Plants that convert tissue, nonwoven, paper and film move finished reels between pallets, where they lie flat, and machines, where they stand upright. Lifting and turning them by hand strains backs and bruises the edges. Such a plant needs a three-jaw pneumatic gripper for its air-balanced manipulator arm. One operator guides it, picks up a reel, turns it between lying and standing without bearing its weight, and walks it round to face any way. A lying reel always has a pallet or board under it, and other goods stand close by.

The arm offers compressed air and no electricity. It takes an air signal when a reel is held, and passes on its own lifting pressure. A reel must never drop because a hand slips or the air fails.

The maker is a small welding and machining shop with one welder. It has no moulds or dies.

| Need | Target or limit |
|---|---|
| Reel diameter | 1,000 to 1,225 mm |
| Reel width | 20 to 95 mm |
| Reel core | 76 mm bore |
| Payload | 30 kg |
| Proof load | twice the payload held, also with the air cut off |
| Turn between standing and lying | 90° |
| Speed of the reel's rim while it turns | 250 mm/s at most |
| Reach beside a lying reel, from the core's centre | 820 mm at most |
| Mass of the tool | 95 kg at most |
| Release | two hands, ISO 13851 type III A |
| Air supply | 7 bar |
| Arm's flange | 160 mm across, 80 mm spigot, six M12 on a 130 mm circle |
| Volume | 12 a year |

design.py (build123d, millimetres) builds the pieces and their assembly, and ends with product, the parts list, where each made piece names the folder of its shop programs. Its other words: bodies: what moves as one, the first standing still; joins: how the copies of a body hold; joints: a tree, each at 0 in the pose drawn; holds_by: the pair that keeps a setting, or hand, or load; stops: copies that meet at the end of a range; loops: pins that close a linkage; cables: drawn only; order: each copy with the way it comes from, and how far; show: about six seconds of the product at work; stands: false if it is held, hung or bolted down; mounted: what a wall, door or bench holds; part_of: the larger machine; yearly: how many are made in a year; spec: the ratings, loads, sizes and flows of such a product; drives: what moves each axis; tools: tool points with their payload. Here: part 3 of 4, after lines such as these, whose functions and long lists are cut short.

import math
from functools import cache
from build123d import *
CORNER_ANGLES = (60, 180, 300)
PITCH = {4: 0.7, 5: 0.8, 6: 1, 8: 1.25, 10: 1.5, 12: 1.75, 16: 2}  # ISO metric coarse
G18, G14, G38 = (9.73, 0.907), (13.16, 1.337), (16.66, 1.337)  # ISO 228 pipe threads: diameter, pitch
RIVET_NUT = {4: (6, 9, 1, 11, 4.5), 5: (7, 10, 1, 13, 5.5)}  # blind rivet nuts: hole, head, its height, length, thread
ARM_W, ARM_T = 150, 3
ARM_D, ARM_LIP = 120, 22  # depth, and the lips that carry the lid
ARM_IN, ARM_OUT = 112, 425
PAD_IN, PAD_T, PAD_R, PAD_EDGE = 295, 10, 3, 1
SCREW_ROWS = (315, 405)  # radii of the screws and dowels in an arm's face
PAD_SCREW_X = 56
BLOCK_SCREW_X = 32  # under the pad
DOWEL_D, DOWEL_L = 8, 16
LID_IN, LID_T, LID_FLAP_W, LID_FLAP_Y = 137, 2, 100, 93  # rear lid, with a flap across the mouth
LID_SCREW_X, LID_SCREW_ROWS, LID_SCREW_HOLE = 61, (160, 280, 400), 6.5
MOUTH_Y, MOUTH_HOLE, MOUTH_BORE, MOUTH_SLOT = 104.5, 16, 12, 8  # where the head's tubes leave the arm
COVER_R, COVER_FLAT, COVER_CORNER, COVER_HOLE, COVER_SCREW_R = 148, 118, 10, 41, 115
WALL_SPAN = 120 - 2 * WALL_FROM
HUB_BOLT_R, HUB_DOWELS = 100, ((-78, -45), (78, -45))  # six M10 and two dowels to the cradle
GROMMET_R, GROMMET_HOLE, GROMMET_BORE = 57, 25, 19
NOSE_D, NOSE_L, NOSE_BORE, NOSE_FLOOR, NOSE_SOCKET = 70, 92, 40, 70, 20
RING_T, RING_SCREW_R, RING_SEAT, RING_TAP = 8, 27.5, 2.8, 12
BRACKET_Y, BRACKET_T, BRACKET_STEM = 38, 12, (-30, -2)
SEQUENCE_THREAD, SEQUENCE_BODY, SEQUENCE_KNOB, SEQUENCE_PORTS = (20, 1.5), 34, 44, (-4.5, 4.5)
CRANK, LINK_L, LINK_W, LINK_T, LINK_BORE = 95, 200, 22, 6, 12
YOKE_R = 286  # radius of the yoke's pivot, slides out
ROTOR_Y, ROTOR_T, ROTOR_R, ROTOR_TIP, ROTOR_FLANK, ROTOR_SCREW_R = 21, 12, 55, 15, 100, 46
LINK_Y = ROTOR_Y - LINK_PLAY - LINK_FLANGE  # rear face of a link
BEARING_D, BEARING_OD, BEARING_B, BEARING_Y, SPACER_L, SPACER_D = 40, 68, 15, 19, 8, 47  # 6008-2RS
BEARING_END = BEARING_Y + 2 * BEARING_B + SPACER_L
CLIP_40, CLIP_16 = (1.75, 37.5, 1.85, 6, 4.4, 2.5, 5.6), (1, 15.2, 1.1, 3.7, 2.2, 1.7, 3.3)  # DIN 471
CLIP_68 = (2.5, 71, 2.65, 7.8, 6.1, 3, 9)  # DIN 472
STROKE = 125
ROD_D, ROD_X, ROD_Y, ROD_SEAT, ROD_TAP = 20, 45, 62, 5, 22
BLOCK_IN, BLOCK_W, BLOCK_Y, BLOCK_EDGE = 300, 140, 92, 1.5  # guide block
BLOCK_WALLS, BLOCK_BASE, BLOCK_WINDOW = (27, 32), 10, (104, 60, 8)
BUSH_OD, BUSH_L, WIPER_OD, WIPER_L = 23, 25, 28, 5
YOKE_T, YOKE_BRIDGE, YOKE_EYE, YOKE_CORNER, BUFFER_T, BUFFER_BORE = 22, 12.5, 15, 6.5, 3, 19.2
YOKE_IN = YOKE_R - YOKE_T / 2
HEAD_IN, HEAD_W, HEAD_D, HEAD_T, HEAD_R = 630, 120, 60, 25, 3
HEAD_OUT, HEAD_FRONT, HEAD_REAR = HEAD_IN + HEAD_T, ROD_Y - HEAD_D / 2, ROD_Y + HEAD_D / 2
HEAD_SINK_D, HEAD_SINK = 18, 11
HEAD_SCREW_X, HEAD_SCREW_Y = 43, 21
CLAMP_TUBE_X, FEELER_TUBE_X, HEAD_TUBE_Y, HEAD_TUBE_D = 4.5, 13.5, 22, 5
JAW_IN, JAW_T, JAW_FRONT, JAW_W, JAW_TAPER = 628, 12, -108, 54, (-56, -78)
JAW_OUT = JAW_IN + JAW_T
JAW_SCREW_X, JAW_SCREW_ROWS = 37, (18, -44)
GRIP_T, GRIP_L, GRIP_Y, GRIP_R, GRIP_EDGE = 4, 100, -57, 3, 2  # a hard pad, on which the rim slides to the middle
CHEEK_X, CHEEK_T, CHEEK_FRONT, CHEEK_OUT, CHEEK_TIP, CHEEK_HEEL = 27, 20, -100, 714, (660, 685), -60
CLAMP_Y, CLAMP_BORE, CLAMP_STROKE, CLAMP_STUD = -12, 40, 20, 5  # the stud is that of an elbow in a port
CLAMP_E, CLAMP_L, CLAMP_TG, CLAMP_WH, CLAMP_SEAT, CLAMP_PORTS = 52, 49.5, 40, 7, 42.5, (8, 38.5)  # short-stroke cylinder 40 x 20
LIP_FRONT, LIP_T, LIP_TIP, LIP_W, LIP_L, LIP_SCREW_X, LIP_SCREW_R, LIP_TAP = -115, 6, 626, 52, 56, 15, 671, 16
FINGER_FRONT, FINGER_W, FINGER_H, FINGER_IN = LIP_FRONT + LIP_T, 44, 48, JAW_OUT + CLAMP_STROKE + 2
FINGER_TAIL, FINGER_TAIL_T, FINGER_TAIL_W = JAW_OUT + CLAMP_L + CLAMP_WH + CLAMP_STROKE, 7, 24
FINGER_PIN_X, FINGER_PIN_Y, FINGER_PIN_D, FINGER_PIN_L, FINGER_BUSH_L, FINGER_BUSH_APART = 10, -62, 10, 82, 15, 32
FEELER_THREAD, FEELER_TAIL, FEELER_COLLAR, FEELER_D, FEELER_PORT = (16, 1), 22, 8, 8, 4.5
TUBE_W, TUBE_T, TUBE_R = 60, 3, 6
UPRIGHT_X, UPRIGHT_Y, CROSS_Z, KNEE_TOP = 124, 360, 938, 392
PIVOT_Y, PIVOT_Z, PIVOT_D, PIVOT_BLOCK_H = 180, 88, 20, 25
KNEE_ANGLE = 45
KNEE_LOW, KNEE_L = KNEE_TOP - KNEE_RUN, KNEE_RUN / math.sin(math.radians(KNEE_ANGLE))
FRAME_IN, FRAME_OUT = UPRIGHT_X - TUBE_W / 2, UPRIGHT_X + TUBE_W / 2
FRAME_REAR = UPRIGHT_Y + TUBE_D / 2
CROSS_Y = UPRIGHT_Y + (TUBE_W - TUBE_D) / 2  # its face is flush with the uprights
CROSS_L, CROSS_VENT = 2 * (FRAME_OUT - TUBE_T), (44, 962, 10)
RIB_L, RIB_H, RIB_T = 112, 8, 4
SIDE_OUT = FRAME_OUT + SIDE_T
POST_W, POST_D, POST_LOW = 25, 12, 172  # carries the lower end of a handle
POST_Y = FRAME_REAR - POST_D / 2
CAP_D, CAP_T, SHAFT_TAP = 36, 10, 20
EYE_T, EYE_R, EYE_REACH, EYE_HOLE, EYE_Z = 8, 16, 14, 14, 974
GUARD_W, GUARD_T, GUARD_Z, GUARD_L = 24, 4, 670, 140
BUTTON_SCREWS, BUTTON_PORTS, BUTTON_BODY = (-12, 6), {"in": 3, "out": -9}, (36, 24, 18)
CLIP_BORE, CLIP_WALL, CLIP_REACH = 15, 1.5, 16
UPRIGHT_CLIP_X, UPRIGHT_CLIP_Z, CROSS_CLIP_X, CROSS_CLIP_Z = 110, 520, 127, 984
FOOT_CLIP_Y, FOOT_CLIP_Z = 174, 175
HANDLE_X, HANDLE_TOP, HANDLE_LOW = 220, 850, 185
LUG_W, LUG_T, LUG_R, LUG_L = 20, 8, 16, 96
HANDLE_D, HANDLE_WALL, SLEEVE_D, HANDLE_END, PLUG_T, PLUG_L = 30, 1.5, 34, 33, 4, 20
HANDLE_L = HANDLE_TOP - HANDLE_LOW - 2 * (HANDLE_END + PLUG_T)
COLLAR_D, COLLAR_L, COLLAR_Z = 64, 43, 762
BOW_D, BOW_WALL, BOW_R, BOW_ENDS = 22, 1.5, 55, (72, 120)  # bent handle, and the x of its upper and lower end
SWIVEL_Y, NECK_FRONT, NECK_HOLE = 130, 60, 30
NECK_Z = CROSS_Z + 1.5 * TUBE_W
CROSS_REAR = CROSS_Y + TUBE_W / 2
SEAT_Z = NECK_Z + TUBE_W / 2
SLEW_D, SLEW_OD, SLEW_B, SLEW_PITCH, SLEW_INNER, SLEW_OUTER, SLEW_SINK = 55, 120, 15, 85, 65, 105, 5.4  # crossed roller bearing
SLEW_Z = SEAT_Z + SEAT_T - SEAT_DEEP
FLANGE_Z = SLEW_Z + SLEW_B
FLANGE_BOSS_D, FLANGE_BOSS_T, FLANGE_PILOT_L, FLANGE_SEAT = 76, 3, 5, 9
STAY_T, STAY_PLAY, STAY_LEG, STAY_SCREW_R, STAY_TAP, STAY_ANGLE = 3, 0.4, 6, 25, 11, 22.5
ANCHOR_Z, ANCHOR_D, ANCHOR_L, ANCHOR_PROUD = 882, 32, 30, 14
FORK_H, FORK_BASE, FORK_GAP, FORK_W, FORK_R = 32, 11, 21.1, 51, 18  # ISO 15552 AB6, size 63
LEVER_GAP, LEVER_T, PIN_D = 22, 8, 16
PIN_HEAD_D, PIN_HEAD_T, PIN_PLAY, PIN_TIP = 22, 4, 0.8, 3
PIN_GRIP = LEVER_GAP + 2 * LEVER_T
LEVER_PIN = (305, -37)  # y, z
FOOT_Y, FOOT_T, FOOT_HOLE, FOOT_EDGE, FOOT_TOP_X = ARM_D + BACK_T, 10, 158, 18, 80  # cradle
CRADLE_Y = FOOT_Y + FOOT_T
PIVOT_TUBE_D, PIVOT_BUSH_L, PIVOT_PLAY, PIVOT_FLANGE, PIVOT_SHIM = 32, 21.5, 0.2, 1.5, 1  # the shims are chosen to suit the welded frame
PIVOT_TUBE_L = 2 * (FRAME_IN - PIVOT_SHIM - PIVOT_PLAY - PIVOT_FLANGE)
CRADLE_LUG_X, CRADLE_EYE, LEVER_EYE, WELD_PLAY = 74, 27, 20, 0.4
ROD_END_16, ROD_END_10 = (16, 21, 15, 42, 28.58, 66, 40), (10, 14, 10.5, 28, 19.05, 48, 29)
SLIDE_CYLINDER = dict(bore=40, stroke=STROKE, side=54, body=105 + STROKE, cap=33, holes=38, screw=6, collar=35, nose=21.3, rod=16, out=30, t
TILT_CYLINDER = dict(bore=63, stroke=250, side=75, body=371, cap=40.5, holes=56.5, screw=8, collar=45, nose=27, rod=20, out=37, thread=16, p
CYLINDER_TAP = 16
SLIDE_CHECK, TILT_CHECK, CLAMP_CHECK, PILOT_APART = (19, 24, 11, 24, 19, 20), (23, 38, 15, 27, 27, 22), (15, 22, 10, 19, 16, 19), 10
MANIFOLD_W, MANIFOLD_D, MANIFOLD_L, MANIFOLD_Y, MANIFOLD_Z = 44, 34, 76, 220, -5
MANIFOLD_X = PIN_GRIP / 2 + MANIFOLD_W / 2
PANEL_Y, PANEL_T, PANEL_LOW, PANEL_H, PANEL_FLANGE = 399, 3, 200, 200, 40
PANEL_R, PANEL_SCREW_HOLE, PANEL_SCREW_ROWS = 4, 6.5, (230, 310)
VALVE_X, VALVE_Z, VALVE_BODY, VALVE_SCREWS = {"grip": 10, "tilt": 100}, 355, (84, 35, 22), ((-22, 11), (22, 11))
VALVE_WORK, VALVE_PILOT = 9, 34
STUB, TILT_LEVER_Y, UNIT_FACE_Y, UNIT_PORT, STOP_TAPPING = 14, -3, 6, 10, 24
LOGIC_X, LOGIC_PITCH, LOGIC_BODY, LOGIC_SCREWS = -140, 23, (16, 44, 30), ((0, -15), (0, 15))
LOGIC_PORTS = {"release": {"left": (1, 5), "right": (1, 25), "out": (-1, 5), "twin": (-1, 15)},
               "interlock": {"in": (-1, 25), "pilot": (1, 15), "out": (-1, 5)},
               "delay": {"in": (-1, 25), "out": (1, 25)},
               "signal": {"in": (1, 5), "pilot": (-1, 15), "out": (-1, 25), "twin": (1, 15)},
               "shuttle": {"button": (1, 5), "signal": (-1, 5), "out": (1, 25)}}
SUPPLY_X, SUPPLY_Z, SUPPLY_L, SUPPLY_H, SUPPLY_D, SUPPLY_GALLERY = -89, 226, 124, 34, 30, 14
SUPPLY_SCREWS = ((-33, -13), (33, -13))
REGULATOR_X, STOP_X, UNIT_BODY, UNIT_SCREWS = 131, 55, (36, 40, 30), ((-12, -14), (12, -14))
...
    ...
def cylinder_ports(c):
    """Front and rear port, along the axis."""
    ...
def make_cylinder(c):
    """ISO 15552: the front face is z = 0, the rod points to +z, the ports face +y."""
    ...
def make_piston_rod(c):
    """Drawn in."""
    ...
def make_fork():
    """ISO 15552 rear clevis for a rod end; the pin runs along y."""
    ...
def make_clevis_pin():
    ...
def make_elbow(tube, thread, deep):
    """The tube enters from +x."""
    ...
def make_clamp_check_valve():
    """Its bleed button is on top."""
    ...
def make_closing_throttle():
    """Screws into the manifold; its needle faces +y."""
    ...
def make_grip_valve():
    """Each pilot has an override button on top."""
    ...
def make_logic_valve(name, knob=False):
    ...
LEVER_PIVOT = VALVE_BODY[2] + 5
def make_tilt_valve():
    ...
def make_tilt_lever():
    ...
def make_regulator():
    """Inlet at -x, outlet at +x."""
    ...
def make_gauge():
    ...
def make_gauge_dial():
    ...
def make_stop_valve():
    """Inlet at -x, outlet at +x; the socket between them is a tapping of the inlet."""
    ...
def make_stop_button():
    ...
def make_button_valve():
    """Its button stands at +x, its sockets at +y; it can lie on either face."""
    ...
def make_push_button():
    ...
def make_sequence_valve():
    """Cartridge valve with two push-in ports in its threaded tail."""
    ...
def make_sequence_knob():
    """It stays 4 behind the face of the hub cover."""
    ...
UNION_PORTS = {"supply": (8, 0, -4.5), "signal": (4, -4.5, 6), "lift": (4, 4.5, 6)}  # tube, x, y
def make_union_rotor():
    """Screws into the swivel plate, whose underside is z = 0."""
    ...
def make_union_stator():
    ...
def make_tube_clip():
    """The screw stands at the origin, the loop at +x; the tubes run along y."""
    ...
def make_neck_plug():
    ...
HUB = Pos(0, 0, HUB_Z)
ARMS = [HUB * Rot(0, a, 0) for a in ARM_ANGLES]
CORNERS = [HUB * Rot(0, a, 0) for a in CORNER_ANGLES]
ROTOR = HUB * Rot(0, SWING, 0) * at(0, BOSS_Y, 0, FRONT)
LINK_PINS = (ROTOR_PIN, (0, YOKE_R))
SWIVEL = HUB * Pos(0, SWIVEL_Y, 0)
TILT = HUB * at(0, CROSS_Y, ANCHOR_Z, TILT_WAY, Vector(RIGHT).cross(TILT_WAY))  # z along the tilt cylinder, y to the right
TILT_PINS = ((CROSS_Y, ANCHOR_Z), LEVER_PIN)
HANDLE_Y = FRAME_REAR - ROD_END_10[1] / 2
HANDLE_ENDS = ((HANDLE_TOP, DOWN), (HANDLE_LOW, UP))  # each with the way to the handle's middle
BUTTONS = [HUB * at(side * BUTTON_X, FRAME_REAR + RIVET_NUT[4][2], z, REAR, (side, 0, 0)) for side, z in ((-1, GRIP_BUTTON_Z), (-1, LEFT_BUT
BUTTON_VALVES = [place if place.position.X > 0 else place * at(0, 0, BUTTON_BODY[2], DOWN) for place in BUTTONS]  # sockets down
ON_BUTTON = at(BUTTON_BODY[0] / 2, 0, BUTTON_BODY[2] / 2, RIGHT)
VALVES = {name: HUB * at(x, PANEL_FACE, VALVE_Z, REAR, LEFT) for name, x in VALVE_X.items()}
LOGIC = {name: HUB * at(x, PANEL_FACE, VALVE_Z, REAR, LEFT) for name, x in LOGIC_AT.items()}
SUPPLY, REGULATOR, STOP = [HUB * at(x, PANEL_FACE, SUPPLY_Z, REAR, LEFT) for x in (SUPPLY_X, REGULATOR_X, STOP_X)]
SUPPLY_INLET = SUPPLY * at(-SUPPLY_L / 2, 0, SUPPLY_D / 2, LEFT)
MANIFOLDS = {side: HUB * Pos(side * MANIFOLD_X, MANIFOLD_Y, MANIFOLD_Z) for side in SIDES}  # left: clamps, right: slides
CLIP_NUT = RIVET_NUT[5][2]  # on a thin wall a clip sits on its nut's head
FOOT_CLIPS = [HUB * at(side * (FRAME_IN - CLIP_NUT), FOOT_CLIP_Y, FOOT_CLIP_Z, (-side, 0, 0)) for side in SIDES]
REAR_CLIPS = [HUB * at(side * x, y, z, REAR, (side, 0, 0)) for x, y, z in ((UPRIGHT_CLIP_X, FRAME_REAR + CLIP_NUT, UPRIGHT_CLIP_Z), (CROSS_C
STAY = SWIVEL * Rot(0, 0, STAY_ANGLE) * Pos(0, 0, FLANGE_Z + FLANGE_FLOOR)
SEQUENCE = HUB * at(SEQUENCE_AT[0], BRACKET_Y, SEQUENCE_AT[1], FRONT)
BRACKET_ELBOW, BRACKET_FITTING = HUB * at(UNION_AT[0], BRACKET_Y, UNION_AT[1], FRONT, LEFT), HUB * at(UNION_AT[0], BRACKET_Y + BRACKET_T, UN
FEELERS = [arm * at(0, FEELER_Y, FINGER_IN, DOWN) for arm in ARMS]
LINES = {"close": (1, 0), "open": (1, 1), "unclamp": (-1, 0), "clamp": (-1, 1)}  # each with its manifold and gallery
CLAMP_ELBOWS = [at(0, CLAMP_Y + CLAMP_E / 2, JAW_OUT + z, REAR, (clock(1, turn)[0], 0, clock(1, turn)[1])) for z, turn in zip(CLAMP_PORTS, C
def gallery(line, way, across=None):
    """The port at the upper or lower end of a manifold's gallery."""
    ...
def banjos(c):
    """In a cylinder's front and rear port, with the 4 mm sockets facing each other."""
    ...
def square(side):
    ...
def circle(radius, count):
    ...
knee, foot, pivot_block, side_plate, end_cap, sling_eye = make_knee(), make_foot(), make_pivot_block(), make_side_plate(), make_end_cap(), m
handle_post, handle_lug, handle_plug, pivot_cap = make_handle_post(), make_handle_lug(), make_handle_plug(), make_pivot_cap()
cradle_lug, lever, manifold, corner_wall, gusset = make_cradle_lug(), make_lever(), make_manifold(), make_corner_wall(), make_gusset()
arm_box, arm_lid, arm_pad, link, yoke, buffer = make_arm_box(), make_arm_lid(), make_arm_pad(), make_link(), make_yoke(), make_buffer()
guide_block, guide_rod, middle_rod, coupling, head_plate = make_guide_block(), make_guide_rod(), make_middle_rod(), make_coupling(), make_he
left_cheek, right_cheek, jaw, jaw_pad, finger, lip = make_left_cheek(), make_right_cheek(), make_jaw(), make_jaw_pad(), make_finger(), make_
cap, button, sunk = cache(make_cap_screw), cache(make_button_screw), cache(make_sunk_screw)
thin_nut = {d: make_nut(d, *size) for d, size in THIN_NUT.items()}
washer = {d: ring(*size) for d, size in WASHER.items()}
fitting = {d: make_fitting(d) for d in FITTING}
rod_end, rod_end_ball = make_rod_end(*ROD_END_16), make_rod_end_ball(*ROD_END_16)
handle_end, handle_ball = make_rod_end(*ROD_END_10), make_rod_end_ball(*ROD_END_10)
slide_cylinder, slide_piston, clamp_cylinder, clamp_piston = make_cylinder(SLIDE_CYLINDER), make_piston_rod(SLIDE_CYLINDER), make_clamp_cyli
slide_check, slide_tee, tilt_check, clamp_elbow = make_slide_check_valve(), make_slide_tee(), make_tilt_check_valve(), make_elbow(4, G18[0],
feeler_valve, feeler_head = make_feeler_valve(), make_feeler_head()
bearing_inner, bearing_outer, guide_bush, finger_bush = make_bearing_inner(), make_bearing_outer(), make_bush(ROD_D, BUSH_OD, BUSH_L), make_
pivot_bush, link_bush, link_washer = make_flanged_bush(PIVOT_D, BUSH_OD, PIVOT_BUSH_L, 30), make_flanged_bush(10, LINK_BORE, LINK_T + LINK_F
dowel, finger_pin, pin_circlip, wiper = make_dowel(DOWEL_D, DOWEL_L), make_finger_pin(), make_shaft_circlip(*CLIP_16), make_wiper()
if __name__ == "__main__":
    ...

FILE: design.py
    cable_bush, mouth_grommet, tube_clip = make_cable_bush(), make_grommet(MOUTH_HOLE, MOUTH_BORE, LID_T), make_tube_clip()
    shoulder_screw, lock_nut = make_shoulder_screw(), cache(make_lock_nut)
    button_valve, push_button, pivot_shim = make_button_valve(), make_push_button(), ring(PIVOT_D + 0.1, 28, PIVOT_SHIM)
    clinch_nut, rivet_nut = cache(make_clinch_nut), cache(make_rivet_nut)

    assembly = Compound(children=[
        SWIVEL * Pos(0, 0, FLANGE_Z) * make_host_flange(),  # Host flange-1
        SWIVEL * Pos(0, 0, SLEW_Z) * make_slew_inner(),  # Swivel inner ring-1
        SWIVEL * Pos(0, 0, SLEW_Z) * make_slew_outer(),  # Swivel outer ring-1
        *[SWIVEL * Pos(x, y, FLANGE_Z + FLANGE_SEAT) * cap(5, 20) for x, y in circle(SLEW_INNER / 2, 8)],  # Flange screw
        *[SWIVEL * Pos(x, y, FLANGE_Z - SLEW_SINK) * cap(5, 16) for x, y in circle(SLEW_OUTER / 2, 8)],  # Swivel screw
        SWIVEL * Pos(0, 0, SEAT_Z) * make_union_rotor(),  # Union rotor-1
        SWIVEL * Pos(0, 0, SEAT_Z) * Rot(0, 0, STAY_ANGLE + 90) * make_union_stator(),  # Union stator-1
        STAY * make_union_stay(),  # Union stay-1
        STAY * Pos(STAY_SCREW_R, 0, STAY_T) * cap(5, 12),  # Stay screw-1
        SWIVEL * Pos(0, 0, SEAT_Z) * make_swivel_plate(),  # Swivel plate-1
        HUB * at(0, NECK_FRONT, NECK_Z, REAR) * make_neck(),  # Neck-1
        HUB * at(0, NECK_FRONT, NECK_Z, FRONT) * make_neck_plug(),  # Neck plug-1
        HUB * at(0, CROSS_REAR, NECK_Z, REAR) * make_neck_cap(),  # Neck cap-1
        HUB * at(0, CROSS_REAR + TUBE_T, NECK_Z, REAR) * cable_bush,  # Neck grommet-1
        HUB * at(-CROSS_L / 2, CROSS_Y, CROSS_Z + TUBE_W / 2, RIGHT) * make_cross_member(),  # Cross member-1
        HUB * at(0, CROSS_REAR - TUBE_R, CROSS_Z - RIB_H / 2, FRONT) * make_cross_rib(),  # Cross rib-1
        *[HUB * at(side * CROSS_L / 2, CROSS_Y, CROSS_Z + TUBE_W / 2, (side, 0, 0)) * end_cap for side in SIDES],  # End cap
        *[HUB * at(side * (FRAME_OUT + EYE_REACH), CROSS_Y + EYE_T / 2, EYE_Z, FRONT, (side, 0, 0)) * sling_eye for side in SIDES],  # Sling eye
        HUB * Pos(0, CROSS_Y, CROSS_Z - ANCHOR_PROUD) * make_anchor_boss(),  # Anchor boss-1
        HUB * Pos(-UPRIGHT_X, UPRIGHT_Y, KNEE_TOP) * make_left_upright(),  # Left upright-1
        HUB * Pos(UPRIGHT_X, UPRIGHT_Y, KNEE_TOP) * make_right_upright(),  # Right upright-1
        *[HUB * Pos(side * UPRIGHT_X, PIVOT_Y, KNEE_LOW) * Rot(-KNEE_ANGLE, 0, 0) * knee for side in SIDES],  # Knee
        *[HUB * Pos(side * UPRIGHT_X, PIVOT_Y, PIVOT_Z + PIVOT_BLOCK_H) * foot for side in SIDES],  # Foot
        *[HUB * at(x, PIVOT_Y, PIVOT_Z, RIGHT) * pivot_block for x in (-FRAME_OUT, FRAME_IN)],  # Pivot block
        *[HUB * at(x, PIVOT_Y, PIVOT_Z, RIGHT) * side_plate for x in (-SIDE_OUT, FRAME_OUT)],  # Side plate
        *[HUB * Pos(side * (FRAME_OUT - POST_W / 2), POST_Y, POST_LOW) * handle_post for side in SIDES],  # Handle post
        HUB * at(-FRAME_OUT, FRAME_REAR - TUBE_R, GUARD_Z, FRONT) * make_button_guard(),  # Button guard-1
        HUB * Pos(HANDLE_X, FRAME_REAR + BOW_D / 2, HANDLE_LOW) * make_bent_handle(),  # Bent handle-1
        *[HUB * at(-HANDLE_X, FRAME_REAR + LUG_T, z, FRONT) * handle_lug for z, _ in HANDLE_ENDS],  # Handle lug
        HUB * Pos(-HANDLE_X, HANDLE_Y, HANDLE_LOW + HANDLE_END + PLUG_T) * make_handle_tube(),  # Handle tube-1
        HUB * Pos(-HANDLE_X, HANDLE_Y, HANDLE_LOW + HANDLE_END + PLUG_T) * ring(HANDLE_D - 1, SLEEVE_D, HANDLE_L),  # Handle sleeve-1
        *[HUB * at(-HANDLE_X, HANDLE_Y, z, way) * Pos(0, 0, HANDLE_END + PLUG_T) * handle_plug for z, way in HANDLE_ENDS],  # Handle plug
        HUB * Pos(-HANDLE_X, HANDLE_Y, COLLAR_Z) * make_handle_collar(),  # Handle collar-1
        HUB * at(-HANDLE_X, HANDLE_Y + SLEEVE_D / 2 + 12, COLLAR_Z + COLLAR_L / 2, REAR) * make_set_screw(6, 12),  # Collar screw-1
        *[HUB * at(-HANDLE_X, HANDLE_Y, z, way) * Rot(180, 0, 0) * handle_end for z, way in HANDLE_ENDS],  # Handle rod end
        *[HUB * at(-HANDLE_X, HANDLE_Y, z, way) * handle_ball for z, way in HANDLE_ENDS],  # Handle ball
        *[HUB * at(-HANDLE_X, HANDLE_Y, z, way) * Pos(0, 0, HANDLE_END - THIN_NUT[10][1]) * thin_nut[10] for z, way in HANDLE_ENDS],  # Handle nut
        *[HUB * at(-HANDLE_X, FRAME_REAR - ROD_END_10[1], z, FRONT) * cap(10, 35) for z, _ in HANDLE_ENDS],  # Handle screw
        *[HUB * at(-HANDLE_X, FRAME_REAR + LUG_T, z, REAR) * lock_nut(10) for z, _ in HANDLE_ENDS],  # Handle lock nut
        *[place * button_valve for place in BUTTON_VALVES],  # Button valve
        *[place * ON_BUTTON * push_button for place in BUTTONS],  # Push button
        *[place * Pos(x, 0, -RIVET_NUT[4][2]) * rivet_nut(4) for place in BUTTONS for x in BUTTON_SCREWS],  # Button nut
        *[place * Pos(x, 0, BUTTON_BODY[2]) * cap(4, 30) for place in BUTTONS for x in BUTTON_SCREWS],  # Button screw
        *[place * tube_clip for place in (*REAR_CLIPS, FOOT_CLIPS[0])],  # Black clip
        FOOT_CLIPS[1] * tube_clip,  # White clip-1
        *[place * Pos(0, 0, -CLIP_NUT) * rivet_nut(5) for place in REAR_CLIPS[:2] + FOOT_CLIPS],  # Clip nut
        *[place * Pos(0, 0, 2 * CLIP_WALL) * button(5, 16) for place in REAR_CLIPS + FOOT_CLIPS],  # Clip screw
        HUB * Pos(0, PANEL_Y, PANEL_LOW) * make_valve_plate(),  # Valve plate-1
        *[HUB * at(side * (SIDE_OUT + PANEL_T), POST_Y, z, (side, 0, 0)) * button(5, 16) for side in SIDES for z in PANEL_SCREW_ROWS],  # Plate screw
        LOGIC["release"] * make_logic_valve("release"),  # Release block-1
        LOGIC["interlock"] * make_logic_valve("interlock", knob=True),  # Interlock valve-1
        LOGIC["delay"] * make_logic_valve("delay", knob=True),  # Delay valve-1
        LOGIC["signal"] * make_logic_valve("signal"),  # Signal valve-1
        LOGIC["shuttle"] * make_logic_valve("shuttle"),  # Shuttle valve-1
        *[place * Pos(x, y, LOGIC_BODY[2]) * cap(4, 40) for place in LOGIC.values() for x, y in LOGIC_SCREWS],  # Logic screw
        VALVES["grip"] * make_grip_valve(),  # Grip valve-1
        VALVES["tilt"] * make_tilt_valve(),  # Tilt valve-1
        VALVES["tilt"] * Pos(0, TILT_LEVER_Y, LEVER_PIVOT) * make_tilt_lever(),  # Tilt valve lever-1
        VALVES["tilt"] * Pos(0, TILT_LEVER_Y, VALVE_BODY[2]) * make_lever_guard(),  # Lever guard-1
        *[VALVES["grip"] * Pos(x, y, VALVE_BODY[2]) * cap(4, 30) for x, y in VALVE_SCREWS],  # Valve screw
        *[VALVES["tilt"] * Pos(x, y, VALVE_BODY[2] + PANEL_T) * cap(4, 35) for x, y in VALVE_SCREWS],  # Guard screw
        SUPPLY * make_supply_block(),  # Supply block-1
        SUPPLY_INLET * make_elbow(8, G18[0], FITTING_THREAD),  # Supply inlet-1
        SUPPLY * at(SUPPLY_L / 2, 0, SUPPLY_D / 2, RIGHT) * make_screw_plug(),  # Supply plug-1
        SUPPLY * at(SUPPLY_PORTS[0], SUPPLY_GALLERY, SUPPLY_D / 2, REAR) * fitting[6],  # Valve feed-1
        *[SUPPLY * at(x, SUPPLY_GALLERY, SUPPLY_D / 2, REAR) * fitting[4] for x in SUPPLY_PORTS[1:]],  # Button feed
        REGULATOR * make_regulator(),  # Regulator-1
        REGULATOR * Pos(0, UNIT_FACE_Y, UNIT_BODY[2]) * make_gauge(),  # Gauge-1
        REGULATOR * Pos(0, UNIT_FACE_Y, UNIT_BODY[2]) * make_gauge_dial(),  # Gauge dial-1
        STOP * make_stop_valve(),  # Stop valve-1
        STOP * Pos(0, UNIT_FACE_Y, UNIT_BODY[2]) * make_stop_button(),  # Stop button-1
        *[SUPPLY * Pos(x, y, SUPPLY_D) * cap(4, 40) for x, y in SUPPLY_SCREWS],  # Unit screw
        *[place * Pos(x, y, UNIT_BODY[2]) * cap(4, 40) for place in (REGULATOR, STOP) for x, y in UNIT_SCREWS],  # Unit screw
        *[HUB * at(x, PANEL_Y, z, FRONT) * lock_nut(4) for x, z in PANEL_HOLES],  # Valve nut
        HUB * at(-SIDE_OUT, PIVOT_Y, PIVOT_Z, RIGHT) * make_pivot_shaft(),  # Pivot shaft-1
        *[HUB * at(side * FRAME_IN, PIVOT_Y, PIVOT_Z, (-side, 0, 0)) * pivot_shim for side in SIDES],  # Pivot shim
        *[HUB * at(side * SIDE_OUT, PIVOT_Y, PIVOT_Z, (side, 0, 0)) * pivot_cap for side in SIDES],  # Pivot cap
        *[HUB * at(side * (SIDE_OUT + CAP_T), PIVOT_Y, PIVOT_Z, (side, 0, 0)) * sunk(8, 25) for side in SIDES],  # Pivot screw
        HUB * at(0, CROSS_Y, ANCHOR_Z, DOWN, REAR) * rod_end,  # Rod end-1
        TILT * Pos(0, 0, TILT_SPAN) * rod_end,  # Rod end-2
        *[HUB * at(0, y, z, DOWN, REAR) * rod_end_ball for y, z in TILT_PINS],  # Rod end ball
        HUB * at(0, CROSS_Y, CROSS_Z - ANCHOR_PROUD, DOWN) * thin_nut[16],  # Rod end nut-1
        TILT * Pos(0, 0, TILT_ROD_FROM + TILT_ROD_L) * thin_nut[16],  # Rod end nut-2
        HUB * at(-FORK_W / 2, *TILT_PINS[0], RIGHT) * make_clevis_pin(),  # Clevis pin-1
        HUB * at(-PIN_GRIP / 2, *LEVER_PIN, RIGHT) * make_lever_pin(),  # Lever pin-1
        *[HUB * at(grip / 2 + PIN_PLAY, y, z, RIGHT) * pin_circlip for grip, (y, z) in zip((FORK_W, PIN_GRIP), TILT_PINS)],  # Pin circlip
        TILT * at(0, 0, FORK_H, DOWN) * make_fork(),  # Rear clevis-1
        *[TILT * at(x, y, FORK_H - FORK_BASE, DOWN) * cap(8, 25) for x, y in square(TILT_CYLINDER["holes"])],  # Clevis screw

        TILT * Pos(0, 0, TILT_NOSE) * make_cylinder(TILT_CYLINDER),  # Tilt cylinder-1
        TILT * Pos(0, 0, TILT_NOSE + TILT_CYLINDER["stroke"]) * make_piston_rod(TILT_CYLINDER),  # Tilt piston-1
        *[TILT * Pos(0, 0, TILT_NOSE) * place * tilt_check for place in banjos(TILT_CYLINDER)],  # Tilt check valve
        TILT * at(0, 0, TILT_ROD_FROM, DOWN) * thin_nut[16],  # Piston nut-1
        TILT * Pos(0, 0, TILT_ROD_FROM) * make_tilt_rod(),  # Tilt rod-1
        HUB * at(0, CRADLE_Y, 0, FRONT) * make_foot_plate(),  # Foot plate-1
        HUB * at(-PIVOT_TUBE_L / 2, PIVOT_Y, PIVOT_Z, RIGHT) * make_pivot_tube(),  # Pivot tube-1
        *[HUB * at(side * PIVOT_TUBE_L / 2, PIVOT_Y, PIVOT_Z, (side, 0, 0)) * pivot_bush for side in SIDES],  # Pivot bush
        *[HUB * at(side * CRADLE_LUG_X - LEVER_T / 2, PIVOT_Y, PIVOT_Z, RIGHT) * cradle_lug for side in SIDES],  # Cradle lug
        *[HUB * at(x, PIVOT_Y, PIVOT_Z, RIGHT) * lever for x in (-PIN_GRIP / 2, LEVER_GAP / 2)],  # Lever
        *[place * manifold for place in MANIFOLDS.values()],  # Manifold
        *[HUB * at(side * (MANIFOLD_X + MANIFOLD_W / 2), y, z, (side, 0, 0)) * cap(5, 50) for side in SIDES for y, z in MANIFOLD_SCREWS],  # Manifold screw
        gallery("close", UP) * make_closing_throttle(),  # Closing throttle-1
        gallery("open", UP) * fitting[6],  # Manifold inlet-1
        *[MANIFOLDS[-1] * at(x, 0, z, FRONT) * fitting[4] for x in GALLERIES for z in OUTLETS],  # Clamp outlet
        *[MANIFOLDS[1] * at(x, 0, z, FRONT) * fitting[6] for x in GALLERIES for z in OUTLETS],  # Slide outlet
        gallery("close", DOWN) * fitting[6],  # Sequence feed-1
        gallery("clamp", DOWN, REAR) * make_clamp_check_valve(),  # Clamp check valve-1
        *[gallery(*end) * fitting[4] for end in (("clamp", UP), ("unclamp", UP), ("unclamp", DOWN), ("open", DOWN))],  # Gallery fitting
        HUB * at(0, FOOT_Y, 0, FRONT) * make_back_plate(),  # Back plate-1
        *[HUB * at(x, FOOT_Y + DOWEL_L / 2, z, FRONT) * dowel for x, z in HUB_DOWELS],  # Hub dowel
        *[HUB * at(x, ARM_D, z, FRONT) * washer[10] for x, z in HUB_BOLTS],  # Hub washer
        *[HUB * at(x, ARM_D - WASHER[10][2], z, FRONT) * cap(10, 20) for x, z in HUB_BOLTS],  # Hub screw
        *[corner * at(0, ARM_D, GROMMET_R, FRONT) * cable_bush for corner in CORNERS],  # Hub grommet
        *[corner * at(0, ARM_D, 0, FRONT) * Rot(0, 0, 90 - WALL_SPAN / 2) * corner_wall for corner in CORNERS],  # Corner wall
        *[corner * at(0, ARM_T, 0, FRONT) * gusset for corner in CORNERS],  # Gusset
        *[corner * at(0, ARM_T, COVER_SCREW_R, REAR) * clinch_nut(6) for corner in CORNERS],  # Cover nut
        HUB * at(0, BRACKET_Y + BRACKET_T, 0, FRONT) * make_valve_bracket(),  # Valve bracket-1
        SEQUENCE * make_sequence_valve(),  # Sequence valve-1
        SEQUENCE * make_sequence_knob(),  # Sequence knob-1
        BRACKET_ELBOW * make_elbow(6, G18[0], FITTING_THREAD),  # Bracket elbow-1
        BRACKET_FITTING * fitting[4],  # Bracket fitting-1
        HUB * at(0, 0, 0, FRONT) * make_hub_cover(),  # Hub cover-1
        *[corner * at(0, -PAD_T, COVER_SCREW_R, FRONT) * sunk(6, 20) for corner in CORNERS],  # Cover screw
        HUB * at(0, -PAD_T, 0, FRONT) * make_nose(),  # Nose-1
        HUB * at(0, -PAD_T - NOSE_FLOOR, 0, FRONT) * cap(12, 70),  # Nose screw-1
        HUB * at(0, -PAD_T - NOSE_L, 0, FRONT) * make_central_ring(),  # Central ring-1
        *[HUB * at(x, -PAD_T - NOSE_L - RING_SEAT, z, FRONT) * cap(5, 12) for x, z in circle(RING_SCREW_R, 4)],  # Ring screw
        HUB * at(0, ARM_D, 0, FRONT) * make_spindle(),  # Spindle-1
        *[HUB * at(x, FOOT_Y, z, REAR) * cap(8, 16) for x, z in SPINDLE_SCREWS],  # Spindle screw
        *[HUB * at(0, y, 0, FRONT) * bearing_inner for y in (BEARING_END, BEARING_Y + BEARING_B)],  # Bearing inner ring
        *[HUB * at(0, y, 0, FRONT) * bearing_outer for y in (BEARING_END, BEARING_Y + BEARING_B)],  # Bearing outer ring
        HUB * at(0, BEARING_END - BEARING_B, 0, FRONT) * make_bearing_spacer(),  # Bearing spacer-1
        HUB * at(0, BEARING_Y, 0, FRONT) * make_shaft_circlip(*CLIP_40),  # Spindle circlip-1
        HUB * at(0, BEARING_Y, 0, FRONT, LEFT) * make_bore_circlip(*CLIP_68),  # Boss circlip-1
        ROTOR * make_rotor_boss(),  # Rotor boss-1
        ROTOR * make_rotor(),  # Rotor-1
        *[ROTOR * Pos(x, y, ROTOR_T) * cap(5, 20) for x, y in circle(ROTOR_SCREW_R, 6)],  # Rotor screw
        *[arm * at(ROTOR_PIN[0], LINK_Y, ROTOR_PIN[1], FRONT, (-ROTOR_PIN[0], 0, YOKE_R - ROTOR_PIN[1])) * link for arm in ARMS],  # Link
        *[arm * at(x, LINK_Y, r, REAR) * link_bush for arm in ARMS for x, r in LINK_PINS],  # Link bush
        *[arm * at(x, LINK_Y - LINK_T, r, FRONT) * link_washer for arm in ARMS for x, r in LINK_PINS],  # Link washer
        *[arm * at(ROTOR_PIN[0], ROTOR_Y, ROTOR_PIN[1], FRONT) * shoulder_screw for arm in ARMS],  # Rotor pivot
        *[arm * at(0, ROTOR_Y, YOKE_R, FRONT) * shoulder_screw for arm in ARMS],  # Yoke pivot
        *[arm * Pos(0, 0, ARM_IN) * arm_box for arm in ARMS],  # Arm box
        *[arm * at(0, ARM_D, LID_IN, REAR, LEFT) * arm_lid for arm in ARMS],  # Arm lid
        *[arm * at(side * LID_SCREW_X, ARM_D - ARM_T, r, FRONT) * clinch_nut(5) for arm in ARMS for side in SIDES for r in LID_SCREW_ROWS],  # Lid nut
        *[arm * at(side * LID_SCREW_X, ARM_D + LID_T, r, REAR) * button(5, 8) for arm in ARMS for side in SIDES for r in LID_SCREW_ROWS],  # Lid screw
        *[arm * Pos(0, MOUTH_Y, ARM_OUT) * mouth_grommet for arm in ARMS],  # Mouth grommet
        *[arm * at(0, 0, PAD_MIDDLE, FRONT) * arm_pad for arm in ARMS],  # Arm pad
        *[arm * at(side * PAD_SCREW_X, -PAD_T, r, FRONT) * sunk(5, 25) for arm in ARMS for side in SIDES for r in SCREW_ROWS],  # Pad screw
        *[arm * Pos(0, ROD_Y, BLOCK_IN) * guide_block for arm in ARMS],  # Guide block
        *[arm * at(0, 0, r, REAR) * dowel for arm in ARMS for r in SCREW_ROWS],  # Block dowel
        *[arm * at(side * BLOCK_SCREW_X, 0, r, FRONT) * button(8, 16) for arm in ARMS for side in SIDES for r in SCREW_ROWS],  # Block screw
        *[arm * Pos(side * ROD_X, ROD_Y, BLOCK_IN) * guide_bush for arm in ARMS for side in SIDES],  # Inner bush
        *[arm * Pos(side * ROD_X, ROD_Y, ARM_OUT - WIPER_L - BUSH_L) * guide_bush for arm in ARMS for side in SIDES],  # Outer bush
        *[arm * Pos(side * ROD_X, ROD_Y, ARM_OUT - WIPER_L) * wiper for arm in ARMS for side in SIDES],  # Wiper
        *[arm * Pos(0, ROD_Y, BLOCK_IN) * slide_cylinder for arm in ARMS],  # Slide cylinder
        *[arm * Pos(0, ROD_Y, BLOCK_IN + STROKE) * slide_piston for arm in ARMS],  # Slide piston
        *[arm * Pos(x, ROD_Y + y, BLOCK_IN + BLOCK_WALLS[0]) * cap(6, 40) for arm in ARMS for x, y in square(SLIDE_CYLINDER["holes"])],  # Cylinder screw
        *[arm * Pos(0, ROD_Y, BLOCK_IN) * banjos(SLIDE_CYLINDER)[0] * slide_check for arm in ARMS],  # Slide check valve
        *[arm * Pos(0, ROD_Y, BLOCK_IN) * banjos(SLIDE_CYLINDER)[1] * slide_tee for arm in ARMS],  # Slide tee
        *[arm * Pos(side * ROD_X, ROD_Y, ROD_IN) * guide_rod for arm in ARMS for side in SIDES],  # Guide rod
        *[arm * Pos(0, ROD_Y, YOKE_IN) * yoke for arm in ARMS],  # Yoke
        *[arm * at(side * ROD_X, ROD_Y, YOKE_IN, DOWN) * cap(10, 35) for arm in ARMS for side in SIDES],  # Yoke screw
        *[arm * Pos(side * ROD_X, ROD_Y, YOKE_IN + YOKE_T) * buffer for arm in ARMS for side in SIDES],  # Buffer
        *[arm * Pos(0, ROD_Y, MIDDLE_IN) * middle_rod for arm in ARMS],  # Middle rod
        *[arm * Pos(0, ROD_Y, HEAD_OUT) * coupling for arm in ARMS],  # Coupling
        *[arm * at(0, ROD_Y, HEAD_OUT - COUPLING_L, DOWN) * washer[12] for arm in ARMS],  # Coupling washer
        *[arm * at(0, ROD_Y, HEAD_OUT - COUPLING_L - WASHER[12][2], DOWN) * thin_nut[12] for arm in ARMS],  # Coupling nut
        *[arm * Pos(0, ROD_Y, HEAD_IN) * head_plate for arm in ARMS],  # Head plate
        *[arm * Pos(side * ROD_X, ROD_Y, HEAD_OUT - HEAD_SINK) * cap(10, 25) for arm in ARMS for side in SIDES],  # Rod screw
        *[arm * Pos(-CHEEK_X, 0, JAW_OUT) * left_cheek for arm in ARMS],  # Left cheek
        *[arm * Pos(CHEEK_X, 0, JAW_OUT) * right_cheek for arm in ARMS],  # Right cheek
        *[arm * at(x * HEAD_SCREW_X, ROD_Y + y * HEAD_SCREW_Y, HEAD_IN, DOWN) * cap(8, 40) for arm in ARMS for x in SIDES for y in SIDES],  # Cheek screw
        *[arm * Pos(0, 0, JAW_IN) * jaw for arm in ARMS],  # Jaw
        *[arm * at(side * JAW_SCREW_X, y, JAW_IN, DOWN) * sunk(6, 25) for arm in ARMS for side in SIDES for y in JAW_SCREW_ROWS],  # Jaw screw
        *[arm * Pos(0, GRIP_Y, JAW_IN - GRIP_T) * jaw_pad for arm in ARMS],  # Jaw pad
        *[arm * Pos(0, CLAMP_Y, JAW_OUT) * clamp_cylinder for arm in ARMS],  # Clamp cylinder
        *[arm * Pos(0, CLAMP_Y, JAW_OUT + CLAMP_STROKE) * clamp_piston for arm in ARMS],  # Clamp piston
        *[arm * Pos(x, CLAMP_Y + y, JAW_OUT + CLAMP_SEAT) * cap(5, 50) for arm in ARMS for x, y in square(CLAMP_TG)],  # Clamp screw
        *[arm * place * clamp_elbow for arm in ARMS for place in CLAMP_ELBOWS],  # Clamp elbow
        *[arm * Pos(side * FINGER_PIN_X, FINGER_PIN_Y, JAW_IN) * finger_pin for arm in ARMS for side in SIDES],  # Finger pin
        *[arm * Pos(0, 0, FINGER_IN) * finger for arm in ARMS],  # Finger
        *[arm * Pos(side * FINGER_PIN_X, FINGER_PIN_Y, FINGER_IN) * finger_bush for arm in ARMS for side in SIDES],  # Inner finger bush
        *[arm * Pos(side * FINGER_PIN_X, FINGER_PIN_Y, FINGER_IN + FINGER_BUSH_APART) * finger_bush for arm in ARMS for side in SIDES],  # Outer finger bush
        *[arm * Pos(0, CLAMP_Y, FINGER_TAIL + FINGER_TAIL_T) * button(8, 16) for arm in ARMS],  # Finger screw
        *[arm * at(0, FINGER_FRONT, LIP_TIP, FRONT) * lip for arm in ARMS],  # Lip
        *[arm * at(side * LIP_SCREW_X, LIP_FRONT, LIP_SCREW_R, FRONT) * sunk(6, 20) for arm in ARMS for side in SIDES],  # Lip screw
        *[place * feeler_valve for place in FEELERS],  # Feeler valve
        *[place * feeler_head for place in FEELERS],  # Feeler head
    ])



TUBE_BEND, TUBE_INSERT = 3.4, 6  # bend radius in diameters; length inside a socket
BLACK, BLUE, WHITE = "black plastic", "#2f7fd0 plastic", "white plastic"
CLIP_AXIS = CLIP_NUT + CLIP_WALL + CLIP_BORE / 2  # from the frame to the middle of a clip's loop


def tube(d, finish, start, *runs):
    """From socket to socket, each as (body, place, straight length before it), round corners, each run as (body, place, corners)."""
    (first, first_socket, first_lead), (last, last_socket, last_lead) = start, runs[-1]
    runs = [(first, first_socket, (0, 0, -TUBE_INSERT), (0, 0, first_lead)), *runs[:-1], (last, last_socket, (0, 0, last_lead), (0, 0, -TUBE_INSERT))]
    corners = [(body, (place * Pos(*corner)).position) for body, place, *points in runs for corner in points]
    ways = [(b[1] - a[1]).normalized() for a, b in zip(corners, corners[1:])]
    points = [(*corners[0], ways[0])]
    for (body, corner), before, after in zip(corners[1:], ways, ways[1:]):
        cut = TUBE_BEND * d * math.tan(math.radians(before.get_angle(after)) / 2)
        points += [(body, corner - before * cut, before), (body, corner + after * cut, after)] if cut > 0.2 else [(body, corner, after)]
    points.append((*corners[-1], ways[-1]))
    return {"d": d, "finish": finish, "through": [[body, [round(v, 2) for v in point], [round(v, 4) for v in way]] for body, point, way in points]}


def frame_tube(d, start, first_lead, end, last_lead, *corners, finish=BLACK):
    """A tube that stays on the frame."""
    return tube(d, finish, ("frame", start, first_lead), ("frame", HUB, *corners), ("frame", end, last_lead))


def hub_tube(d, start, first_lead, end, last_lead, *corners, finish=BLACK):
    """A tube that stays on the hub."""
    return tube(d, finish, ("hub", start, first_lead), ("hub", HUB, *corners), ("hub", end, last_lead))


def fitted(place, d):
    """The mouth of a straight fitting."""
    return place * Pos(0, 0, FITTING[d][2] + FITTING_COLLAR)


def port(place, size, edge, x=0, high=None):
    """The mouth of a socket in a valve's edge at +y (1) or -y (-1)."""
    return place * at(x, edge * (size[1] / 2 + STUB), high or size[2] / 2, (0, edge, 0))


def valve_port(name, x, edge=1):
    return port(VALVES[name], VALVE_BODY, edge, x)


def logic_port(name, socket):
    edge, high = LOGIC_PORTS[name][socket]
    return port(LOGIC[name], LOGIC_BODY, edge, 0, high)


def unit_port(place, side):
    """The inlet is at side -1."""
    return port(place, UNIT_BODY, 1, side * UNIT_PORT)


def button_port(k, socket):
    return port(BUTTON_VALVES[k], BUTTON_BODY, 1, BUTTON_PORTS[socket])


def supply_port(k, d):
    return fitted(SUPPLY * at(SUPPLY_PORTS[k], SUPPLY_GALLERY, SUPPLY_D / 2, REAR), d)


def banjo_inlet(place, size):
    return place * at(-size[3], 0, size[2], LEFT)


def banjo_pilot(place, size, y=0):
    return place * at(size[5], y, size[4], RIGHT)


def elbow_mouth(place, d):
    return place * at(ELBOW[d][3], 0, ELBOW[d][2], RIGHT)


def sequence_port(k):
    return SEQUENCE * at(0, SEQUENCE_PORTS[k], -BRACKET_T - 2, DOWN)


def clipped(side, x, y, way=UP):
    """Straight through an upright's clip, so far from the middle of its loop."""
    return [(side * (UPRIGHT_CLIP_X + CLIP_REACH) + x, FRAME_REAR + CLIP_AXIS + y, UPRIGHT_CLIP_Z + way[2] * z) for z in (-22, 22)]


def down_the_knee(side, x, y):
    """Into a foot's clip and out below it."""
    return [(side * (FRAME_IN - CLIP_AXIS + x), FOOT_CLIP_Y + CLIP_REACH + y, FOOT_CLIP_Z + z) for z in (40, -8)]


def from_the_union(line, rise, turn, side, shift, end, last_lead, *corners):
    """Along the neck, so far above its axis, out at its rear until y = turn, and down through a clip on the cross member."""
    (d, x, y), z = UNION_PORTS[line], NECK_Z + rise
    down = [(side * (CROSS_CLIP_X + CLIP_REACH), CROSS_REAR + CLIP_AXIS - CLIP_NUT + shift, high) for high in (z, CROSS_CLIP_Z - 22)]
    return frame_tube(d, SWIVEL * at(x, y, SEAT_Z, DOWN), SEAT_Z - z, end, last_lead, (x, turn, z), *down, *corners)


FEEDS = [
    from_the_union("supply", -2.2, 440, 1, 0, unit_port(REGULATOR, -1), 5, (147, 407, 628), *clipped(1, 3.3, 0, DOWN), (150, 411, 396), (151, 414, 374)),
    frame_tube(8, unit_port(REGULATOR, 1), 28, unit_port(STOP, -1), 28),
    frame_tube(8, unit_port(STOP, 1), 28, elbow_mouth(SUPPLY_INLET, 8), 38),
    frame_tube(6, port(STOP, UNIT_BODY, 1, 0, STOP_TAPPING), 13, valve_port("grip", 0, -1), 14, (38, 422, 288)),
    frame_tube(6, supply_port(0, 6), 19, valve_port("tilt", 0, -1), 23, (13, 411, 295)),
    frame_tube(4, supply_port(3, 4), 5, button_port(0, "in"), 5, (-154, 416, 342), (-154, 411, 380), (-138, 388, 471), *clipped(-1, -2.3, -4)),
    frame_tube(4, supply_port(2, 4), 7, button_port(1, "in"), 7, (-147, 437, 339), (-153, 433, 371), (-131, 394, 456), *clipped(-1, 2.3, -4), (-113, 384, 620), (-114, 385, 634)),
    frame_tube(4, supply_port(1, 4), 8, button_port(2, "in"), 4, (-44, 423, 300), (31, 438, 389), (69, 438, 432), *clipped(1, -1.2, 5)),
]
PILOTS = [
    frame_tube(4, button_port(0, "out"), 4, logic_port("shuttle", "button"), 8, *clipped(-1, 2.3, 4, DOWN), (-105, 405, 477)),
    frame_tube(4, logic_port("shuttle", "out"), 15, valve_port("grip", VALVE_PILOT), 19.5),
    frame_tube(4, button_port(1, "out"), 5, logic_port("release", "left"), 6, (-114, 391, 630), (-110, 391, 595), *clipped(-1, 4.6, 0, DOWN), (-119, 393, 473)),
    frame_tube(4, button_port(2, "out"), 60, logic_port("release", "right"), 15, (100, 392, 610), (80, 400, 580), (80, 400, 452), (27, 407, 439), finish=WHITE),
    frame_tube(4, logic_port("release", "out"), 15, logic_port("interlock", "in"), 15),
    frame_tube(4, logic_port("interlock", "out"), 15, logic_port("delay", "in"), 15),
    frame_tube(4, logic_port("release", "twin"), 23, logic_port("signal", "pilot"), 23),
    frame_tube(4, logic_port("signal", "out"), 15, logic_port("shuttle", "signal"), 15),
    frame_tube(4, logic_port("delay", "out"), 14, valve_port("grip", -VALVE_PILOT), 13, (-17, 423, 425)),
    from_the_union("signal", 4.9, 422, -1, -2.3, logic_port("signal", "twin"), 8, (-142, 407, 613), *clipped(-1, -4.6, 0, DOWN), (-114, 404, 453)),
    from_the_union("lift", 4.9, 428, -1, 2.3, logic_port("interlock", "pilot"), 64, (-140, 424, 624), *clipped(-1, -2.3, 4, DOWN)),
]

TILT_CHECKS = [TILT * Pos(0, 0, TILT_NOSE) * place for place in banjos(TILT_CYLINDER)]
WORK_LINES = [
    *[tube(6, BLACK, ("frame", valve_port("grip", x), rise), ("frame", HUB, over, *down_the_knee(1, shift, -1.5)), ("hub", inlet, 11)) for x, rise, over, shift, inlet in (
        (-VALVE_WORK, 29, (89, 377, 399), 3.1, fitted(gallery("open", UP), 6)), (VALVE_WORK, 24, (56, 362, 410), -3.1, gallery("close", UP) * Pos(0, 0, THROTTLE_L + STUB)))],
    tube(6, BLACK, ("frame", valve_port("tilt", VALVE_WORK), 45), ("barrel", banjo_inlet(TILT_CHECKS[0], TILT_CHECK), 24)),
    tube(6, BLACK, ("frame", valve_port("tilt", -VALVE_WORK), 40), ("frame", HUB, *clipped(1, -4.2, 0), (106, 414, 640), (106, 414, 884)), ("barrel", banjo_inlet(TILT_CHECKS[1], TILT_CHECK), 30)),
    # Each check valve is opened by the pressure in the other one's line.
    *[tube(4, BLACK, ("barrel", banjo_pilot(TILT_CHECKS[0], TILT_CHECK, side * PILOT_APART / 2), 5), ("barrel", banjo_pilot(TILT_CHECKS[1], TILT_CHECK, -side * PILOT_APART / 2), 5)) for side in SIDES],
]

CLAMP_CHECK_AT = gallery("clamp", DOWN, REAR)
HUB_LINES = [
    hub_tube(6, elbow_mouth(BRACKET_ELBOW, 6), 9, fitted(gallery("close", DOWN), 6), 70, (-54, 24, -207), (-100, 24, -197), (-57, 62, -143), (-54, 160, -143), finish=BLUE),
    hub_tube(4, fitted(BRACKET_FITTING, 4), 15, sequence_port(0), 30),
    hub_tube(4, sequence_port(1), 21, banjo_inlet(CLAMP_CHECK_AT, CLAMP_CHECK), 10, (-47, 130, -141)),
    hub_tube(4, fitted(gallery("open", DOWN), 4), 11, fitted(gallery("unclamp", DOWN), 4), 15, (23, 224, -90)),
    hub_tube(4, fitted(gallery("unclamp", UP), 4), 15, banjo_pilot(CLAMP_CHECK_AT, CLAMP_CHECK), 15, (-42, 273, 65)),
]

SLIDE_TUBE_Y = ROD_Y + SLIDE_CYLINDER["side"] / 2 + SLIDE_CHECK[2]
GROMMET_SLOTS = ((4.6, -2.2), (-4.6, -2.2), (2.4, 5.4), (-2.4, 5.4), (0, -7), (6.6, 3.3))  # close, open, unclamp, clamp; in the third grommet also the feelers' feed and return
MOUTH_APART = 2.4  # the four tubes lie in a square: the clamp's behind, the feeler's in front
# For each arm and each of its four tubes: the manifold's outlet, the straight before the outlet, and how far behind the face the tube turns to its grommet
BRANCHES = (((2, 30, 169), (0, 12, 172), (1, 15, 178), (0, 18, 136)),
            ((1, 21, 175), (2, 42, 160), (2, 21, 181), (2, 39, 166)),
            ((0, 42, 139), (1, 48, 142), (0, 30, 157), (1, 42, 160)))


def through_grommet(slot, *depths):
    (u, r), (du, dr) = clock(GROMMET_R, CORNER_ANGLES[0]), GROMMET_SLOTS[slot]
    return [(u + du, y, r + dr) for y in depths]


def through_mouth(hand, row):
    return [(hand * MOUTH_APART, MOUTH_Y + row * MOUTH_APART, r) for r in (ARM_OUT - 25, ARM_OUT + 4)]


def through_head(x, top):
    return [(x, ROD_Y + HEAD_TUBE_Y, r) for r in (HEAD_IN - 4, top)]


def arm_tubes(k):
    arm, head, tubes = ARMS[k], f"slide {k + 1}", []
    front, rear = [arm * Pos(0, ROD_Y, BLOCK_IN) * place for place in banjos(SLIDE_CYLINDER)]
    for line, ((side, n), (outlet, lead, behind)) in enumerate(zip(LINES.values(), BRANCHES[k])):
        d = 6 if line < 2 else 4
        start = ("hub", fitted(MANIFOLDS[side] * at(GALLERIES[n], 0, OUTLETS[outlet], FRONT), d), lead)
        if line < 2:
            around = [] if n else [(45, SLIDE_TUBE_Y, 329)]
            tubes.append(tube(d, BLACK, start, ("hub", arm, *through_grommet(line, behind, SLIDE_TUBE_Y), *around), ("hub", banjo_inlet((front, rear)[n], SLIDE_CHECK), 21.5)))
            continue
        hand, top = ((1, 688), (-1, 712))[n]
        beside = hand * MOUTH_APART
        inside = [*through_grommet(line, behind, MOUTH_Y), (24 + beside, MOUTH_Y, 80), (20 + beside, 111, 150), (20 + beside, 111, 340), *through_mouth(hand, 1)]
        tubes.append(tube(d, BLACK, start, ("hub", arm, *inside), (head, arm, *through_head(hand * CLAMP_TUBE_X, top)), (head, elbow_mouth(arm * CLAMP_ELBOWS[n], d), 15)))
    return [*tubes, tube(4, BLACK, ("hub", banjo_pilot(front, SLIDE_CHECK), 5), ("hub", banjo_pilot(rear, SLIDE_CHECK), 5))]


def to_feeler(k, hand):
    """Out along one side of an arm, over the head and into the feeler valve."""
    arm, top, finger = ARMS[k], FINGER_IN + FINGER_H + 4, f"finger {k + 1}"
    inside = [(hand * 22, 106, r) for r in (156, 326)]
    return [("hub", arm, *inside, (hand * 11, 103, 368), *through_mouth(hand, -1)), (f"slide {k + 1}", arm, *through_head(hand * FEELER_TUBE_X, top), (hand * 19.5, 50, top)),
            (finger, arm, (hand * 19.5, FINGER_PIN_Y - 14, top)), (finger, FEELERS[k] * at(hand * FEELER_PORT, 0, -FEELER_TAIL, DOWN), top - FINGER_IN - FEELER_TAIL)]


def from_feeler(k):
    *runs, socket = to_feeler(k, 1)
    return [socket, *[(body, place, *corners[::-1]) for body, place, *corners in runs[::-1]]]


# From the lips' gallery through the three feelers, in series, to the signal valve
FEELER_LINES = [
    tube(4, BLACK, ("hub", fitted(gallery("clamp", UP), 4), 19), ("hub", HUB, (-24, 161, 61)), ("hub", ARMS[2], *through_grommet(4, 130, 105)), *to_feeler(0, -1)),
    *[tube(4, BLACK, *from_feeler(k), ("hub", ARMS[k], (67, 106, 78)), *to_feeler(k + 1, -1)) for k in (0, 1)],
    tube(4, BLACK, *from_feeler(2), ("hub", ARMS[2], *through_grommet(5, 106, 132)), ("hub", HUB, (-58, 209, 81)), ("frame", HUB, *down_the_knee(-1, 0, 0)[::-1], (-77, 330, 367)),
         ("frame", logic_port("signal", "in"), 30)),
]


# Pieces

YELLOW, GREEN = "#f4d43c paint", "#25b585 plastic"
STEEL, SHAFT_STEEL, FREE_STEEL, ALLOY = "mild steel S235", "hardened shaft steel", "free-cutting steel 11SMnPb30", "aluminium 6061-T6"


def made(material, finish, *names):
    return {name: {"folder": name.lower().replace(" ", "_"), "material": material, "finish": finish} for name in names}


def standard(kind, finish="zinc steel", **sizes):
    return {name.replace("_", " "): {"bought": f"{kind} {size}", "finish": finish} for name, size in sizes.items()}


def bought(name, material, finish, grams, *threads):
    return {"bought": name, "material": material, "finish": finish, "grams": grams, **({"threads": list(threads)} if threads else {})}


def thread(male, d, pitch, place, length):
    """It runs from the place along its -z."""
    return {"male": male, "d": d, "pitch": pitch, "from": [round(v, 3) for v in place.position], "to": [round(v, 3) for v in (place * Pos(0, 0, -length)).position]}


def cylinder(name, c, grams):
    title = f"ISO air cylinder {c['bore']} x {c['stroke']}, magnetic piston, {round(0.6 * math.pi * c['bore'] ** 2 / 4)} N at 6 bar"
    fixings = [thread(False, c["screw"], PITCH[c["screw"]], at(x, y, z, way), CYLINDER_TAP) for x, y in square(c["holes"]) for z, way in ((0, UP), (-c["body"], DOWN))]
    ports = [thread(False, *c["port"], at(0, c["side"] / 2, z, REAR), 10) for z in cylinder_ports(c)]
    return {f"{name} cylinder": bought(title, "aluminium", "aluminium", grams[0], *fixings, *ports),
            f"{name} piston": bought(title, "stainless steel", "chrome", grams[1], thread(True, c["thread"], c["pitch"], Pos(0, 0, c["out"] + c["stud"]), c["stud"]))}


def rod_end_pieces(body, ball, size, rating, grams, finish):
    title = f"rod end M{size[0]}, male, right-hand, bore {size[0]}, {rating} kN"
    return {body: bought(title, "zinc steel", finish, grams[0], thread(True, size[0], PITCH[size[0]], Pos(0, 0, size[6] - size[5]), size[6])), ball: bought(title, "bearing steel", "chrome", grams[1])}


def rivet_nut_piece(d, grams):
    *_, high, length, threaded = RIVET_NUT[d]
    return bought(f"blind rivet nut M{d}, flat head, sheet 0.5-3, steel", "zinc steel", "zinc steel", grams, thread(False, d, PITCH[d], Pos(0, 0, high - length + threaded), threaded))


def unit(title, **parts):
    return {name.replace("_", " "): bought(title, *part) for name, part in parts.items()}


PIPE_STUD = thread(True, *G18, Pos(0, 0, 0), FITTING_THREAD)
FITTINGS = {4: ("Button feed", "Clamp outlet", "Gallery fitting", "Bracket fitting"), 6: ("Valve feed", "Manifold inlet", "Slide outlet", "Sequence feed")}
PIECES = {
    **made(STEEL, YELLOW, "Left upright", "Right upright", "Knee", "Foot", "Pivot block", "Side plate", "Handle post", "Cross member", "Cross rib", "End cap", "Sling eye", "Anchor boss", "Neck", "Neck cap",
           "Swivel plate", "Button guard", "Handle lug", "Bent handle", "Pivot cap", "Foot plate", "Pivot tube", "Cradle lug", "Lever", "Back plate", "Corner wall", "Gusset", "Valve bracket", "Arm box"),
    **made("aluminium 5052-H32", YELLOW, "Arm lid"),
    **made("aluminium 5052-H32", "black paint", "Valve plate", "Lever guard"),
    **made(STEEL, "zinc steel", "Handle tube", "Handle plug", "Union stay"),
    **made("structural steel S355", "zinc steel", "Rotor", "Link"),
    **made(FREE_STEEL, "zinc steel", "Coupling", "Bearing spacer"),
    **made("steel C45", "blackened steel", "Spindle"),
    **made("alloy steel 42CrMo4", "blackened steel", "Lever pin"),
    **made("alloy steel 42CrMo4", "zinc steel", "Lip"),
    **made(SHAFT_STEEL, "chrome", "Guide rod", "Pivot shaft", "Finger pin"),
    **made("stainless steel 303", "stainless steel", "Middle rod", "Central ring"),
    **made(ALLOY, "aluminium", "Supply block", "Manifold", "Nose", "Rotor boss", "Guide block", "Head plate", "Left cheek", "Right cheek"),
    **made("aluminium 7075-T6", "aluminium", "Host flange", "Tilt rod", "Yoke", "Jaw", "Finger"),
    **made("HDPE", GREEN, "Hub cover", "Arm pad"),
    **made("acetal (POM)", BLACK, "Handle collar"),
    **made("phenolic laminate", "#9a7b62 plastic", "Jaw pad"),
    **made("rubber NBR", "black rubber", "Buffer"),
    **standard("ISO4762", Flange_screw="M5x20", Swivel_screw="M5x16", Stay_screw="M5x12", Handle_screw="M10x35", Button_screw="M4x30", Valve_screw="M4x30", Unit_screw="M4x40",
               Guard_screw="M4x35", Logic_screw="M4x40", Clevis_screw="M8x25", Manifold_screw="M5x50", Hub_screw="M10x20", Nose_screw="M12x70", Spindle_screw="M8x16", Rotor_screw="M5x20",
               Cylinder_screw="M6x40", Yoke_screw="M10x35", Rod_screw="M10x25", Cheek_screw="M8x40"),
    **standard("ISO4762", "blackened steel", Ring_screw="M5x12", Clamp_screw="M5x50"),
    **standard("ISO7380", Clip_screw="M5x16", Plate_screw="M5x16", Lid_screw="M5x8", Block_screw="M8x16", Finger_screw="M8x16"),
    **standard("ISO10642", Pivot_screw="M8x25", Cover_screw="M6x20", Pad_screw="M5x25", Jaw_screw="M6x25", Lip_screw="M6x20"),
    **standard("ISO4026", "blackened steel", Collar_screw="M6x12"),
    **standard("ISO4035", Handle_nut="M10", Rod_end_nut="M16", Piston_nut="M16x1.5", Coupling_nut="M12"),
    **standard("ISO10511", Handle_lock_nut="M10", Valve_nut="M4"),
    **standard("CLINCH", Lid_nut="M5", Cover_nut="M6"),
    "Button nut": rivet_nut_piece(4, 1.3),
    "Clip nut": rivet_nut_piece(5, 2),
    **standard("ISO7089", Hub_washer="M10", Coupling_washer="M12"),
    **standard("ISO2338", "steel", Hub_dowel="8x16", Block_dowel="8x16"),
    **cylinder("Slide", SLIDE_CYLINDER, (810, 405)),
    **cylinder("Tilt", TILT_CYLINDER, (2180, 1045)),

    **unit("short-stroke air cylinder 40 x 20, 52 square, ports G1/8, inside thread M8, 754 N at 6 bar",
           Clamp_cylinder=("aluminium", "aluminium", 215, *[thread(False, *G18, at(0, CLAMP_E / 2, z, REAR), CLAMP_STUD + 0.5) for z in CLAMP_PORTS]),
           Clamp_piston=("stainless steel", "stainless steel", 80, thread(False, 8, PITCH[8], Pos(0, 0, CLAMP_L + CLAMP_WH), 13))),
    **rod_end_pieces("Rod end", "Rod end ball", ROD_END_16, 23.2, (132, 53), "zinc steel"),
    **rod_end_pieces("Handle rod end", "Handle ball", ROD_END_10, 14, (37, 17), "brass"),
    **unit("bolted crossed roller bearing 55 x 120 x 15, static 29.5 kN", Swivel_outer_ring=("bearing steel", "steel", 631),
           Swivel_inner_ring=("bearing steel", "steel", 369, *[thread(False, 5, PITCH[5], Pos(x, y, SLEW_B), SLEW_B) for x, y in circle(SLEW_INNER / 2, 8)])),
    **unit("deep groove ball bearing 6008-2RS, 40 x 68 x 15", Bearing_inner_ring=("bearing steel", "steel", 80), Bearing_outer_ring=("bearing steel", "steel", 110)),
